**Kick-off: end roller for the parcel checkweigher**

Customers who run our parcel checkweigher need a replacement for the undriven end roller of its weighing belt, complete with the supports that plug into the conveyor. We expect to sell 200 a year. Aim for a works cost below €400.

The whole conveyor sits on the load cell, so weight and vibration spoil the reading. The unit may weigh 7 kg at most, and its rotating part must be balanced to G2.5 at full speed.

**Fixed by the machine**
- Each side rail ends in two 10 H8 sockets, 50 mm deep and 40 mm apart, one above the other. The pairs are 957 ±0.5 mm apart across the machine.
- An M8 take-up rod lies midway between each pair and pushes outward. Travel is 20 mm, and at least 20 mm must stay plugged in. To track the belt, one side may be set 3 mm further out.
- The bed suits a roller 79 to 80.5 mm across at its largest, with its axis level with the rods.
- Side covers leave 1,000 mm of width. With the take-up fully in, the axis may stand 60 mm ahead of the rail ends at most.

**Duty**
- The belt is 900 mm wide, runs at up to 3 m/s and pulls with 1,500 N, both runs together. It must centre itself, and stay on the roller if it wanders 5 mm.
- Bearings must last 20,000 hours at full speed without regreasing, in cardboard dust at 0 to 40 °C. A fitter must be able to change them on a bench.
- Fingers must not reach the nip at the belt's edges: no gap over 5 mm there, for 25 mm in from the edge. Guards must stand a 100 N push.

A general machine shop will make it. Dies and moulds don't pay at this volume, and one fitter does the assembly.

---

**What the belt and the scale ask for**

The belt pull of 1,500 N gives 750 N at each end. At 3 m/s a roller 80.4 mm across turns at about 713 rpm. The belt needs 910 mm of face to wander 5 mm each way, so I make the face 912 mm. Setting one side 3 mm ahead over 957 mm skews the roller by 11 arcmin. Every gram sits on the load cell, and any eccentric mass shakes it twelve times a second.

**A live roller on two stubs**

A fixed axle right through, with bearings inside the tube, is the usual conveyor roller. In 17 mm stainless steel that axle weighs about 1.8 kg, against 0.5 kg for two short stub shafts. It would take the unit from 6.1 to about 7.4 kg, over the limit. So the tube, two hubs and two stubs turn together, and the bearings sit in blocks outside the tube. The joined rotor can then be finished and balanced on its own centres.

**A tube that keeps its crown under load**

The belt centres itself on a crown of 0.6 mm on the radius, with the middle third straight. Belt pull bows the tube and hollows out that crown, so I keep the bow under half of it. In aluminium 6061-T6, 80.4 mm outside and 68 mm inside, the tube bows by 5WL³/384EI = 5 × 1,500 × 958³ / (384 × 69,000 × 1.0 million) = 0.25 mm. Boring it to the hubs' 72 mm all the way through would give 0.34 mm, which is too much.

A steel tube with a 2 mm wall is as stiff and about as heavy. But the crown would leave 1.4 mm at its ends, with nothing for a hub seat, and it would need a coating against rust.

The tube is turned from straightened stock and bored right through, because an uneven wall is unbalance. A bore 0.05 mm off centre gives about 210 g mm at each end. G2.5 allows about 73: 2.5 mm/s over 75 rad/s, times 4.4 kg, halved. Each hub therefore has eight M10 holes on a 52 mm circle for balancing screws.

**Joints that the load works round once a turn**

Each hub shrinks into a 72 H7 counterbore, 25 mm deep, with 0.045 to 0.105 mm of interference. Hub and tube are the same alloy, so the fit does not change with temperature. I estimate that belt pull needs about 0.036 mm to keep the joint from creeping; this is to be tested.

The stainless stub is pressed 40 mm into the hub, up to a collar. At the grinding relief beside the collar the bending stress is 750 N × 25 mm / 1,258 mm³ = 15 MPa.

The hub is turned from bar, with rim and bore cut in one chucking so that they share an axis. The stub is turned, then its journal and hub seat are ground between centres. The crown is turned between the two stubs' outer centres once the rotor is joined. That is why the tube stays bare.

**Bearings that forgive uneven take-up**

Tracking skew, the shaft's slope and play at the pins add up to about 24 arcmin. A rigid ball bearing takes roughly 10. A sealed self-aligning 2203-2RS takes 90 and is greased for life. With C at 8.1 kN, its life is (8,100/750)³ = 1,260 million turns, or about 29,000 hours.

One outer ring is held by the block's shoulder on one side and by a spacer ring, dust cover and circlip on the other, with 0.2 mm of play. The other bearing has no spacer and floats 1 mm inward and 1.2 mm outward. The tube grows 0.42 mm for 20 K, and the frame adds 0.5 mm.

**One block for both ends**

Handed blocks would mean two programs and two spares. I make the block alike above and below the axis, so it turns over to serve either end. It is milled from aluminium plate.

Pins and take-up thread lie in the bearing's middle plane, so belt pull hardly twists the block. The stainless pins are 9.96 mm across and stand out 45 mm. They seat on the floor of their holes, and M6 set screws in a neck hold them when the unit is pulled out.

**Keeping fingers out of the nip**

A hollow step on the block reaches behind the tube and fills the wedge under the belt from 22 mm behind the axis. In one piece it would need plate 82 mm thick and a hollow 42 mm deep. I stop the block at 57 mm and screw on a 25 mm cheek milled from flat bar. The step lies 0.6 mm and the cheek 0.9 mm inside the belt's line, and the edges across the belt's way are rounded to 1.5 mm.

**Bought parts and order of assembly**

Bearings, circlips, spacer ring and screws are standard. The dust cover is turned from acetal rod.

1. Press a stub into each hub.
2. Warm the tube's ends to 80 °C, chill the hubs in dry ice and push them in. This opens about 0.26 mm.
3. Turn the crown, then balance the rotor.
4. Fit pins, set screws, cheek and bearing to each block.
5. Draw each block on to its stub by the bearing's inner ring, with a sleeve and an M6 screw in the shaft's end.
6. Fit the shaft circlips, the one spacer, the dust covers and the bore circlips.

To change a bearing, the fitter bolts a puller to the M6 thread in the nose and the M8 opposite.

**Check against the brief**

- Mass: met, 6.1 of 7 kg.
- Balance G2.5: to be tested on each rotor.
- Sockets and rods: met as drawn. Pins are 9.96 mm at 40 mm pitch, pairs 957 mm apart, with M8 between them, level with the axis. Their 0.04 mm of play limits the error in pitch, still to be toleranced.
- Engagement at full take-up: met, 24 mm clear of the pin's chamfer, or 21 mm with one side 3 mm further out, against 20 mm.
- Largest diameter: met, 80.4 mm, if the crown is turned at most 0.1 mm oversize.
- Width: met, 997 of 1,000 mm.
- Axis ahead of the rail ends: met, 52 of 60 mm.
- 3 mm of uneven take-up: met, 24 of 90 arcmin.
- Belt stays on: met as drawn, narrowly. The roller reaches 6 mm past each edge of the belt. Its middle sits 0.5 mm off the machine's and the frame's tolerance can add 0.25 mm, which leaves 5.25 mm at the worse end, 0.5 mm of it chamfer. Errors in the parts' own lengths may take 0.25 mm at most.
- Belt centres itself: to be tested.
- Bearing life: not shown. Fatigue gives 29,000 hours at 750 N, but thrust has still to be worked out; 20,000 hours allow an equivalent load of about 850 N. The life of the grease is to be tested.
- Dust: to be tested. The seals are backed by the cover and a 0.5 mm gap round the collar.
- 0 to 40 °C: not shown. Growth and frame tolerance take 0.92 mm of the 1 mm float, which leaves 0.08 mm for errors in the parts' own lengths. General tolerances exceed that, so these lengths must be held closer; a wider float would use up the belt's margin.
- Nip gaps: not shown. The widest, in the open wedge ahead of step and cheek, admits a 4.8 mm rod with the roller square and nearly 5 mm at full skew. That leaves next to nothing for machining, so both must start nearer the axis. The guard reaches 28 mm in even with the belt 5 mm off centre.
- 100 N push: met. At the cheek's end it puts about 280 N on its two M5 screws together; one alone yields at about 3,000 N, even in A2-50.
- Bearing change: to be tested. Pulling goes through the balls, so the old bearing is scrap.
- Cost: not costed. It must be priced against €400 before release. The single block shape, the thinner plate, and standard bearings and rings serve it.

Some weak spots stay open. The least shrink fit is only 0.009 mm above my estimate of the need, roughness left out, so the fit must be recalculated with it. The floating bearing sits 1 mm outside the pins' plane. Dirt on the tube is unbalance, so it must be wiped clean.

design.py (build123d, millimetres) builds the pieces and their assembly, and ends with product, the parts list, where each made piece names the folder of its shop programs. Its other words: bodies: what moves as one, the first standing still; joins: how the copies of a body hold; joints: a tree, each at 0 in the pose drawn; flexible: thin and springy; order: each copy with the way it comes from, and how far; show: about six seconds of the product at work; stands: false if it is held, hung or bolted down; mounted: what a wall, door or bench holds; part_of: the larger machine; carries: the load of its use; yearly: how many are made in a year; spec: the ratings, loads, sizes and flows of such a product; tolerances: datums, sizes and fits that matter, by piece.

FILE: design.py
"""End roller of a checkweigher belt conveyor, with its two plug-in bearing blocks."""
from math import radians, tan

from build123d import *


LENGTH = 997
EDGE = 0.5  # chamfer on edges that a hand meets
LEAD_IN, LEAD_ANGLE = 2, 15  # on the press fits
DRILL_POINT = 140  # at the bottom of blind holes

# Tube, bored right through for an even wall; it bows under half of its crown at full belt pull
FACE, TUBE_D = 912, 80.4
TUBE_BORE = 68
CROWN, CROWN_FLAT = 0.6, FACE / 3  # on the radius, with a straight middle third
FLOAT = 1  # of the loose bearing, each way, for the frame's tolerance and the tube's growth
TUBE_AT = (LENGTH - FACE + FLOAT) / 2  # each _AT is a depth from the outer face of the fixed end's block

# Hub
HUB_D, HUB_TIGHT, HUB_RIM = 72, 0.08, 25  # shrunk in: tube at 80 C, hub from dry ice
RIM_LIMITS = [-0.005, 0.025]  # on the rim as drawn: 72 t7, in the tube's H7
HUB_L, BOSS_D, BOSS_FILLET = 40, 40, 2
BALANCE_THREAD = (10, 16, 8.5, 21)  # size, depth, core, drilled depth
BALANCE_HOLES, BALANCE_R = 8, 26  # take ISO 4026 screws with thread locker, as each rotor's unbalance asks

# Bearing block: alike above and below the axis, so that it serves either end
HEIGHT, BLOCK_W, REAR = 78, 40, 52  # lower than the tube's ends, so that a belt of 900 clears steps and cheeks
STEP_W, STEP_FRONT, STEP_REAR, HOLLOW_R = 17, 22, 50, 42
BELT_EDGE_R = 1.5  # on the edges that lie across the belt's way
SHOULDER_D, SHOULDER_W = 35, 2  # bears on the outer ring only
THROAT_D = 29  # gap seal round the collar; stops an unmounted block's tilt at 1.5 degrees
PIN_SIZE, PIN_PITCH = 10, 40
PIN_HOLE = PIN_SIZE - 0.03  # H7 from an undersize reamer
PIN_REAMED, PIN_PILOT, PIN_IN = 29.5, 9.8, 30  # the pin seats on the hole's flat floor
LOCK_X, LOCK_D, LOCK_CORE, LOCK_L = 29, 6, 5, 12  # ISO 4026 set screws, with thread locker
TAKE_UP_THREAD = (8, 16, 6.8, 20)  # M8 for the conveyor's take-up rod
NOSE_THREAD = (6, 12, 5, 15)  # a puller's legs bolt on here and at the M8, to draw block and bearing off
CHEEK_THREAD = (5, 13, 4.2, 16)  # M5

# Self-aligning ball bearings 2203-2RS, good for 1.5 degrees of skew, in the plane of pins and take-up rod.
# From outside: circlip, dust cover, then a spacer ring that fixes one outer ring; the other has none and floats
BEARING_BORE, BEARING_D, BEARING_W = 17, 40, 16  # ISO 15
INNER_RING_D, OUTER_RING_BORE, SEAL_GAP, SEAL_SUNK = 22, 34, 0.2, 0.3
SEAT_D = BEARING_D + 0.02  # housing seat 2203, G6: the ring still slides in a cold room
SPACER_D, SPACER_BORE, SPACER_T = 39.9, 28, 2 * FLOAT  # DIN 988
COVER_BORE, COVER_W, COVER_WEB = 19, 4, 2  # its rim has the spacer's diameters
END_PLAY = 0.2  # at the fixed bearing, so that its circlip always goes in
SHAFT_GROOVE_D, SHAFT_GROOVE_W, SHAFT_CLIP_T, SHAFT_CLIP_BACK, SHAFT_CLIP_LUG = 16.2, 1.1, 1, 2.3, 3.8  # DIN 471
BORE_GROOVE_D, BORE_GROOVE_W, BORE_CLIP_T, BORE_CLIP_BACK, BORE_CLIP_LUG = 42.5, 1.85, 1.75, 3.9, 5.8  # DIN 472
EYE_ANGLE = 16  # a circlip's eyes, from its gap
BEARING_AT = (BLOCK_W - BEARING_W) / 2
SEAT_DEPTH = BEARING_AT + BEARING_W
SPACER_AT = BEARING_AT - END_PLAY - SPACER_T
COVER_AT = SPACER_AT - COVER_W
BORE_GROOVE_AT = COVER_AT - BORE_CLIP_T

# Stub shaft, measured from its outer end
STUB_AT = 2
SHAFT_D, SHAFT_TIGHT = 24, 0.05  # pressed into the hub
SHAFT_LIMITS = [-0.009, 0.004]  # on the seat as drawn: 24 u6, in the hub's H7
JOURNAL_D = BEARING_BORE + 0.005  # shaft seat 2203, k5
TIP_D = BEARING_BORE - 0.05  # starts the bearing square
ABUTMENT_D, ABUTMENT_W = 21, 2  # bears on the inner ring, clear of the seal
COLLAR_D, COLLAR_W = 28, 8
RELIEF_W, RELIEF_DEPTH = 2, 0.3  # run-outs for the grinding wheel
CENTRE_D, CENTRE_ANGLE = 9.6, 60  # centre hole DIN 332-D M6
CENTRE_THREAD, CENTRE_BORE, CENTRE_BORE_L = (6, 16, 5, 21), 6.4, 5  # a screw in it draws the bearing on
CENTRE_PILOT_L = 9  # the centre at the inner end has no thread
JOURNAL_L = SEAT_DEPTH - STUB_AT
SHAFT_GROOVE_Z = BEARING_AT - SHAFT_GROOVE_W - STUB_AT
COLLAR_Z = TUBE_AT - COLLAR_W - STUB_AT
STUB_L = TUBE_AT + HUB_L - STUB_AT

# Cheek and its ISO 4762 screws, with thread locker
CHEEK_W, SCREW_X, SCREW_PITCH = 25, 41, 54
CHEEK_H = HEIGHT - 0.6  # never proud of the step, wherever its screws clamp it
SCREW_HOLE, COUNTERBORE_D, COUNTERBORE_DEPTH = 5.5, 10, 5.5  # hole and depth
SCREW_L, HEAD_D, HEAD_H, SCREW_KEY, LOCK_KEY = 30, 8.5, 5, 4, 3
CHEEK_AT = BLOCK_W + STEP_W
SCREW_AT = CHEEK_AT + CHEEK_W - COUNTERBORE_DEPTH

# Guide pin, measured from the end that is in the block
PIN_D = PIN_SIZE - 0.04  # within e8: the pair slides in the frame's 10 H8 sockets
PIN_OUT, PIN_CHAMFER = 45, 1
NECK_D, NECK_W = 8, 7  # takes the set screw
PIN_L = PIN_IN + PIN_OUT
NECK_Z = LOCK_X - (REAR - PIN_IN) - NECK_W / 2

SIDES = (1, -1)
PIN_YS = [side * PIN_PITCH / 2 for side in SIDES]
SCREW_PLACES = [(SCREW_X, side * SCREW_PITCH / 2) for side in SIDES]
LEAD_DROP = LEAD_IN * tan(radians(LEAD_ANGLE))
UP = (Align.CENTER, Align.CENTER, Align.MIN)
DOWN = (Align.CENTER, Align.CENTER, Align.MAX)
CORNER = (Align.MIN, Align.MIN)
UNDERSIDE = Rotation(180, 0, 0)

# Half of the tube's outside and of one hub seat, as (radius, distance from the middle)
TUBE_END_R = TUBE_D / 2 - CROWN
TUBE_OUTSIDE = [(TUBE_D / 2, CROWN_FLAT / 2), (TUBE_END_R, FACE / 2 - EDGE), (TUBE_END_R - EDGE, FACE / 2)]
TUBE_SEAT = [(HUB_D / 2 + EDGE, FACE / 2), (HUB_D / 2, FACE / 2 - EDGE),
             (HUB_D / 2, FACE / 2 - HUB_RIM), (TUBE_BORE / 2, FACE / 2 - HUB_RIM)]


def point_length(d, angle=DRILL_POINT):
    """Length of a drill's cone."""
    return d / 2 / tan(radians(angle / 2))


def blind_hole(d, depth, core, drilled):
    """What a drill and then a tap take away, from z = 0 down."""
    with BuildPart() as hole:
        with BuildSketch(Plane.XZ):
            Polygon((0, 0), (0, -drilled - point_length(core)), (core / 2, -drilled), (core / 2, -depth),
                    (d / 2, -depth), (d / 2, 0), align=None)
        revolve(axis=Axis.Z)
    return hole.part


def step_outline(height):
    """Section of the block's step and of the cheek: hollow in front, to follow the tube."""
    with BuildSketch() as outline:
        with Locations((STEP_FRONT, -height / 2)):
            RectangleRounded(STEP_REAR - STEP_FRONT, height, BELT_EDGE_R, align=CORNER)
        Circle(HOLLOW_R, mode=Mode.SUBTRACT)
    return outline.sketch


def make_tube():
    half = TUBE_OUTSIDE + TUBE_SEAT
    with BuildPart() as tube:
        with BuildSketch(Plane.XZ):
            Polygon(*half, *[(r, -z) for r, z in reversed(half)], align=None)
        revolve(axis=Axis.Z)
    return tube.part


def make_hub():
    rim, bore = (HUB_D + HUB_TIGHT) / 2, SHAFT_D / 2
    with BuildPart() as hub:
        with BuildSketch(Plane.XZ) as section:
            Polygon((bore, EDGE), (bore + EDGE, 0), (rim - EDGE, 0), (rim, EDGE), (rim, HUB_RIM - LEAD_IN),
                    (rim - LEAD_DROP, HUB_RIM), (BOSS_D / 2, HUB_RIM), (BOSS_D / 2, HUB_L - EDGE),
                    (BOSS_D / 2 - EDGE, HUB_L), (bore, HUB_L), align=None)
            fillet(section.vertices().sort_by_distance((BOSS_D / 2, HUB_RIM))[0], BOSS_FILLET)
        revolve(axis=Axis.Z)
        with Locations(UNDERSIDE), PolarLocations(BALANCE_R, BALANCE_HOLES):
            add(blind_hole(*BALANCE_THREAD), mode=Mode.SUBTRACT)
    return hub.part


def make_stub_shaft():
    tip, journal, abutment, shaft, collar = TIP_D / 2, JOURNAL_D / 2, ABUTMENT_D / 2, SHAFT_D / 2, COLLAR_D / 2
    seat, centre = (SHAFT_D + SHAFT_TIGHT) / 2, point_length(CENTRE_D, CENTRE_ANGLE)
    shaft_z, seat_z = JOURNAL_L + ABUTMENT_W, COLLAR_Z + COLLAR_W
    with BuildPart() as stub:
        with BuildSketch(Plane.XZ):
            Polygon((0, centre), (CENTRE_D / 2, 0), (tip - EDGE, 0), (tip, EDGE), (tip, SHAFT_GROOVE_Z),
                    (journal, SHAFT_GROOVE_Z), (journal, JOURNAL_L), (abutment, JOURNAL_L), (abutment, shaft_z),
                    (shaft, shaft_z), (shaft, COLLAR_Z), (collar - EDGE, COLLAR_Z), (collar, COLLAR_Z + EDGE),
                    (collar, seat_z), (seat, seat_z), (seat, STUB_L - LEAD_IN), (seat - LEAD_DROP, STUB_L),
                    (CENTRE_D / 2, STUB_L), (0, STUB_L - centre), align=None)
            with Locations((SHAFT_GROOVE_D / 2, SHAFT_GROOVE_Z)):
                Rectangle(collar, SHAFT_GROOVE_W, align=CORNER, mode=Mode.SUBTRACT)
            with Locations((BEARING_BORE / 2 - RELIEF_DEPTH, JOURNAL_L - RELIEF_W), (shaft - RELIEF_DEPTH, seat_z)):
                Rectangle(collar, RELIEF_W, align=CORNER, mode=Mode.SUBTRACT)
        revolve(axis=Axis.Z)

        # Thread and pilots of the centre holes
        with Locations(UNDERSIDE):
            add(blind_hole(*CENTRE_THREAD), mode=Mode.SUBTRACT)
            Hole(CENTRE_BORE / 2, CENTRE_BORE_L)
        with Locations((0, 0, STUB_L)):
            Hole(CENTRE_THREAD[2] / 2, CENTRE_PILOT_L)
    return stub.part


def make_bearing_block():
    """Outer face on z = 0, the roller's axis along z, the rear toward +x."""
    middle = BLOCK_W / 2
    with BuildPart() as block:
        with BuildSketch():
            Circle(HEIGHT / 2)
            Rectangle(REAR, HEIGHT, align=(Align.MIN, Align.CENTER))
        extrude(amount=BLOCK_W)
        with BuildSketch(Plane.XY.offset(BLOCK_W)):
            add(step_outline(HEIGHT))
        extrude(amount=STEP_W)

        # Throat, shoulder, bearing seat and circlip groove
        Cylinder(THROAT_D / 2, BLOCK_W, align=UP, mode=Mode.SUBTRACT)
        Cylinder(SHOULDER_D / 2, SEAT_DEPTH + SHOULDER_W, align=UP, mode=Mode.SUBTRACT)
        Cylinder(SEAT_D / 2, SEAT_DEPTH, align=UP, mode=Mode.SUBTRACT)
        with Locations((0, 0, BORE_GROOVE_AT)):
            Cylinder(BORE_GROOVE_D / 2, BORE_GROOVE_W, align=UP, mode=Mode.SUBTRACT)
        chamfer(block.faces().sort_by(Axis.Z)[0].edges(), EDGE)

        # Rear: two pin holes with the take-up thread between them
        with Locations([Location((REAR, y, middle), (0, 90, 0)) for y in PIN_YS]):
            Hole(PIN_PILOT / 2, PIN_IN)
            Hole(PIN_HOLE / 2, PIN_REAMED)
        with Locations(Location((REAR, 0, middle), (0, 90, 0))):
            add(blind_hole(*TAKE_UP_THREAD), mode=Mode.SUBTRACT)

        # Threads in top and bottom, nose and step
        with Locations([Location((LOCK_X, side * HEIGHT / 2, middle), (-side * 90, 0, 0)) for side in SIDES]):
            Hole(LOCK_D / 2, (HEIGHT - PIN_PITCH) / 2)
        with Locations(Location((-HEIGHT / 2, 0, middle), (0, -90, 0))):
            add(blind_hole(*NOSE_THREAD), mode=Mode.SUBTRACT)
        with Locations([(x, y, CHEEK_AT) for x, y in SCREW_PLACES]):
            add(blind_hole(*CHEEK_THREAD), mode=Mode.SUBTRACT)
    return block.part


def make_cheek():
    """Lengthens the step under the belt's edge and fills the nip there."""
    with BuildPart() as cheek:
        with BuildSketch():
            add(step_outline(CHEEK_H))
        extrude(amount=CHEEK_W)
        chamfer(cheek.faces().sort_by(Axis.Z)[-1].edges(), EDGE)
        with Locations([(x, y, CHEEK_W) for x, y in SCREW_PLACES]):
            CounterBoreHole(SCREW_HOLE / 2, COUNTERBORE_D / 2, COUNTERBORE_DEPTH)
    return cheek.part


def make_guide_pin():
    with BuildPart() as pin:
        Cylinder(PIN_D / 2, PIN_L, align=UP)
        chamfer(pin.edges().filter_by(GeomType.CIRCLE), PIN_CHAMFER)
        with Locations((0, 0, NECK_Z)):
            add(ring(NECK_D, PIN_SIZE, NECK_W), mode=Mode.SUBTRACT)
    return pin.part


def ring(bore, outside, width):
    with BuildPart() as plain:
        Cylinder(outside / 2, width, align=UP)
        Hole(bore / 2)
    return plain.part


def make_inner_ring():
    return ring(BEARING_BORE, INNER_RING_D, BEARING_W)


def make_outer_ring():
    with BuildPart() as outer:
        add(ring(OUTER_RING_BORE, BEARING_D, BEARING_W))
        with Locations((0, 0, SEAL_SUNK)):
            add(ring(INNER_RING_D + 2 * SEAL_GAP, OUTER_RING_BORE, BEARING_W - 2 * SEAL_SUNK))
    return outer.part


def make_spacer_ring():
    return ring(SPACER_BORE, SPACER_D, SPACER_T)


def make_dust_cover():
    """Closes the bore round the stub's tip; hollow behind, to clear the shaft circlip."""
    with BuildPart() as cover:
        add(ring(COVER_BORE, SPACER_D, COVER_W))
        chamfer(cover.faces().sort_by(Axis.Z)[-1].outer_wire().edges(), EDGE)
        with Locations((0, 0, COVER_W)):
            Hole(SPACER_BORE / 2, COVER_W - COVER_WEB)
    return cover.part


def circlip(groove_d, thickness, back, lug, way):
    """Tapered ring with two eyes toward +x; way is 1 on a shaft and -1 in a bore."""
    r, taper = groove_d / 2, back / 4
    eye_r = r + way * lug / 2
    with BuildPart() as clip:
        with BuildSketch():
            with Locations((-way * taper, 0)):
                free_edge = Circle(r + way * (back - taper), mode=Mode.PRIVATE)
            groove_edge = Circle(r, mode=Mode.PRIVATE)
            add(free_edge - groove_edge if way > 0 else groove_edge - free_edge)
            with Locations((eye_r, 0)):
                Rectangle(2 * lug, 1.5 * lug, mode=Mode.SUBTRACT)
            with PolarLocations(eye_r, 2, -EYE_ANGLE, 2 * EYE_ANGLE, endpoint=True):
                Circle(0.48 * lug)
                Circle(lug / 4.5, mode=Mode.SUBTRACT)
        extrude(amount=thickness)
    return clip.part


def make_shaft_circlip():
    return circlip(SHAFT_GROOVE_D, SHAFT_CLIP_T, SHAFT_CLIP_BACK, SHAFT_CLIP_LUG, 1)


def make_bore_circlip():
    return circlip(BORE_GROOVE_D, BORE_CLIP_T, BORE_CLIP_BACK, BORE_CLIP_LUG, -1)


def make_cheek_screw():
    with BuildPart() as screw:
        Cylinder(CHEEK_THREAD[0] / 2, SCREW_L, align=DOWN)
        Cylinder(HEAD_D / 2, HEAD_H, align=UP)
        with BuildSketch(Plane.XY.offset(HEAD_H)):
            RegularPolygon(SCREW_KEY / 2, 6, major_radius=False)
        extrude(amount=-HEAD_H / 2, mode=Mode.SUBTRACT)
    return screw.part


def make_set_screw():
    with BuildPart() as screw:
        Cylinder(LOCK_D / 2, LOCK_L, align=DOWN)
        chamfer(screw.edges().sort_by(Axis.Z)[0], EDGE)
        with BuildSketch():
            RegularPolygon(LOCK_KEY / 2, 6, major_radius=False)
        extrude(amount=-LOCK_KEY, mode=Mode.SUBTRACT)
    return screw.part


# The two outer faces, with z pointing in along the roller's axis
FIXED_END = Location((0, -LENGTH / 2, TUBE_D / 2), (-90, 0, 0))
LOOSE_END = Location((0, LENGTH / 2, TUBE_D / 2), (90, 0, 0))
ENDS = (FIXED_END, LOOSE_END)
ROTOR_ENDS = (FIXED_END, LOOSE_END * Location((0, 0, -FLOAT)))  # the loose bearing stands off its shoulder

if __name__ == "__main__":
    tube, hub, stub_shaft = make_tube(), make_hub(), make_stub_shaft()
    block, cheek, guide_pin = make_bearing_block(), make_cheek(), make_guide_pin()
    inner_ring, outer_ring, spacer_ring = make_inner_ring(), make_outer_ring(), make_spacer_ring()
    dust_cover, shaft_circlip, bore_circlip = make_dust_cover(), make_shaft_circlip(), make_bore_circlip()
    cheek_screw, set_screw = make_cheek_screw(), make_set_screw()
    pin_places = [Location((REAR - PIN_IN, y, BLOCK_W / 2), (0, 90, 0)) for y in PIN_YS]
    lock_y = (PIN_PITCH + NECK_D) / 2 + LOCK_L
    lock_places = [Location((LOCK_X, side * lock_y, BLOCK_W / 2), (-side * 90, 0, 0)) for side in SIDES]

    assembly = Compound(children=[
        FIXED_END * Location((0, 0, TUBE_AT + FACE / 2)) * tube,  # Tube-1
        *[end * Location((0, 0, TUBE_AT)) * hub for end in ROTOR_ENDS],  # Hub
        *[end * Location((0, 0, STUB_AT)) * stub_shaft for end in ROTOR_ENDS],  # Stub shaft
        *[end * block for end in ENDS],  # Bearing block
        *[end * Location((0, 0, CHEEK_AT)) * cheek for end in ENDS],  # Cheek
        *[end * Location((x, y, SCREW_AT)) * cheek_screw for end in ENDS for x, y in SCREW_PLACES],  # Cheek screw
        *[end * place * guide_pin for end in ENDS for place in pin_places],  # Guide pin
        *[end * place * set_screw for end in ENDS for place in lock_places],  # Set screw
        *[end * Location((0, 0, BEARING_AT)) * inner_ring for end in ROTOR_ENDS],  # Bearing inner ring
        *[end * Location((0, 0, BEARING_AT)) * outer_ring for end in ROTOR_ENDS],  # Bearing outer ring
        FIXED_END * Location((0, 0, SPACER_AT)) * spacer_ring,  # Spacer ring-1
        *[end * Location((0, 0, COVER_AT)) * dust_cover for end in ENDS],  # Dust cover
        *[end * Location((0, 0, BORE_GROOVE_AT)) * bore_circlip for end in ENDS],  # Bore circlip
        *[end * Location((0, 0, BEARING_AT - SHAFT_CLIP_T)) * shaft_circlip for end in ROTOR_ENDS],  # Shaft circlip
    ])


def both(*names):
    return [f"{name}-{n}" for name in names for n in (1, 2)]


def hub_steps(n, out):
    """Order of assembly at one end of the rotor; out is that end's way along y."""
    outside = [0, out, 0]
    return [
        {"group": f"hub {n}", "steps": [
            {"put": [f"Hub-{n}"]},
            {"put": [f"Stub shaft-{n}"], "from": outside, "travel": 50}]},
        {"put": [f"@hub {n}"], "from": outside, "travel": 50},
    ]


def block_steps(n, out, *spacer):
    """A block is built aside and drawn on to its stub by the bearing's inner ring; the rings follow."""
    outside, inside, pair = [0, out, 0], [0, -out, 0], (2 * n - 1, 2 * n)
    return [
        {"group": f"block {n}", "steps": [
            {"put": [f"Bearing block-{n}"]},
            {"put": [f"Guide pin-{k}" for k in pair], "from": [1, 0, 0], "travel": 40},
            {"put": [f"Set screw-{pair[0]}"], "from": [0, 0, out], "travel": 20},
            {"put": [f"Set screw-{pair[1]}"], "from": [0, 0, -out], "travel": 20},
            {"put": [f"Cheek-{n}"], "from": inside, "travel": 20},
            {"put": [f"Cheek screw-{k}" for k in pair], "from": inside, "travel": 40},
            {"put": [f"Bearing inner ring-{n}", f"Bearing outer ring-{n}"], "from": outside, "travel": 35}]},
        {"put": [f"@block {n}"], "from": outside, "travel": 100},
        *[{"put": [copy], "from": outside, "travel": 15}
          for copy in (f"Shaft circlip-{n}", *spacer, f"Dust cover-{n}", f"Bore circlip-{n}")],
    ]


ALUMINIUM, STAINLESS, ACETAL = "aluminium 6061-T6", "stainless steel 303", "acetal (POM)"
BEARING = "self-aligning ball bearing 2203-2RS, 17 x 40 x 16, sealed, greased for life"
BELT_PULL = 1500  # N, both runs together

product = {
    "name": "Checkweigher conveyor end roller",
    "yearly": 200,
    "part_of": "checkweigher belt conveyor",
    "pieces": {
        "Tube": {"folder": "tube", "material": ALUMINIUM, "finish": "aluminium"},
        "Hub": {"folder": "hub", "material": ALUMINIUM, "finish": "aluminium"},
        "Stub shaft": {"folder": "stub_shaft", "material": STAINLESS, "finish": "stainless steel"},
        "Bearing block": {"folder": "bearing_block", "material": ALUMINIUM, "finish": "aluminium"},
        "Cheek": {"folder": "cheek", "material": ALUMINIUM, "finish": "aluminium"},
        "Guide pin": {"folder": "guide_pin", "material": STAINLESS, "finish": "stainless steel"},
        "Dust cover": {"folder": "dust_cover", "material": ACETAL, "finish": "black plastic"},
        "Cheek screw": {"bought": "ISO4762 M5x30", "finish": "stainless steel"},
        "Set screw": {"bought": "ISO4026 M6x12", "finish": "stainless steel"},
        "Bearing inner ring": {"bought": BEARING, "material": "bearing steel 100Cr6", "finish": "steel", "grams": 20},
        "Bearing outer ring": {"bought": BEARING, "material": "bearing steel 100Cr6", "finish": "steel", "grams": 70},
        "Spacer ring": {"bought": "support ring DIN 988 28 x 40 x 2", "material": "spring steel",
                        "finish": "blackened steel"},
        "Bore circlip": {"bought": "circlip DIN 472 40 x 1.75", "material": "spring steel",
                         "finish": "blackened steel", "flexible": True},
        "Shaft circlip": {"bought": "circlip DIN 471 17 x 1", "material": "spring steel",
                          "finish": "blackened steel", "flexible": True},
    },
    "bodies": {
        # Two separate blocks, which only the conveyor's frame makes one body
        "blocks": both("Bearing block"),
        "rotor": ["Tube-1", *both("Hub", "Stub shaft", "Bearing inner ring", "Shaft circlip")],
    },
    "joins": [join for n in (1, 2) for join in (
        [f"Hub-{n}", "Tube-1", "press"],  # a shrink fit
        [f"Stub shaft-{n}", f"Hub-{n}", "press"],
        [f"Bearing inner ring-{n}", f"Stub shaft-{n}", "press"])],
    # These fits alone hold the rotor together, under a load that goes round them once a turn
    "tolerances": {
        "Tube": {"features": [{"at": [HUB_D / 2, 0, side * (FACE - HUB_RIM) / 2], "size": "H7"} for side in SIDES]},
        "Hub": {"features": [{"at": [(HUB_D + HUB_TIGHT) / 2, 0, HUB_RIM / 2], "size": RIM_LIMITS},
                             {"at": [SHAFT_D / 2, 0, HUB_L / 2], "size": "H7"}]},
        "Stub shaft": {"features": [{"at": [(SHAFT_D + SHAFT_TIGHT) / 2, 0, STUB_L - HUB_L / 2], "size": SHAFT_LIMITS},
                                    {"at": [JOURNAL_D / 2, 0, JOURNAL_L - BEARING_W / 2], "size": "js5"}]},
    },
    # The bearings also swivel, the loose one floats, and the blocks slide in the frame for take-up
    "joints": [{"name": "spin", "type": "hinge", "on": "blocks", "moves": "rotor",
                "at": [0, 0, TUBE_D / 2], "axis": [0, 1, 0]}],
    "order": [{"put": ["Tube-1"]}, *hub_steps(1, -1), *hub_steps(2, 1),
              # Here come the tube's last two steps: crowning between the stubs' centres, and balancing
              *block_steps(1, -1, "Spacer ring-1"), *block_steps(2, 1)],
    "show": [{"move": {"spin": 1440}, "seconds": 6, "steady": True}],
    "stands": False,
    "mounted": [f"Guide pin-{n}" for n in (1, 2, 3, 4)],
    "carries": [{"on": ["Tube-1"], "newtons": BELT_PULL, "way": [1, 0, 0]}],
    "spec": {
        "size": [TUBE_D / 2 + REAR + PIN_OUT, LENGTH, TUBE_D],
        "grams": 6100,
        "loads": [{"on": "Tube-1", "newtons": BELT_PULL, "way": [1, 0, 0]}],
        "mates": [*[[f"Guide pin-{n}", f"pin pair {PIN_SIZE} e8, pitch {PIN_PITCH}, pairs {LENGTH - BLOCK_W} apart"]
                    for n in (1, 3)],
                  *[[copy, "M8"] for copy in both("Bearing block")],  # take-up rods
                  *[[copy, "M6"] for copy in both("Bearing block", "Stub shaft")]],  # puller and draw screw
    },
}
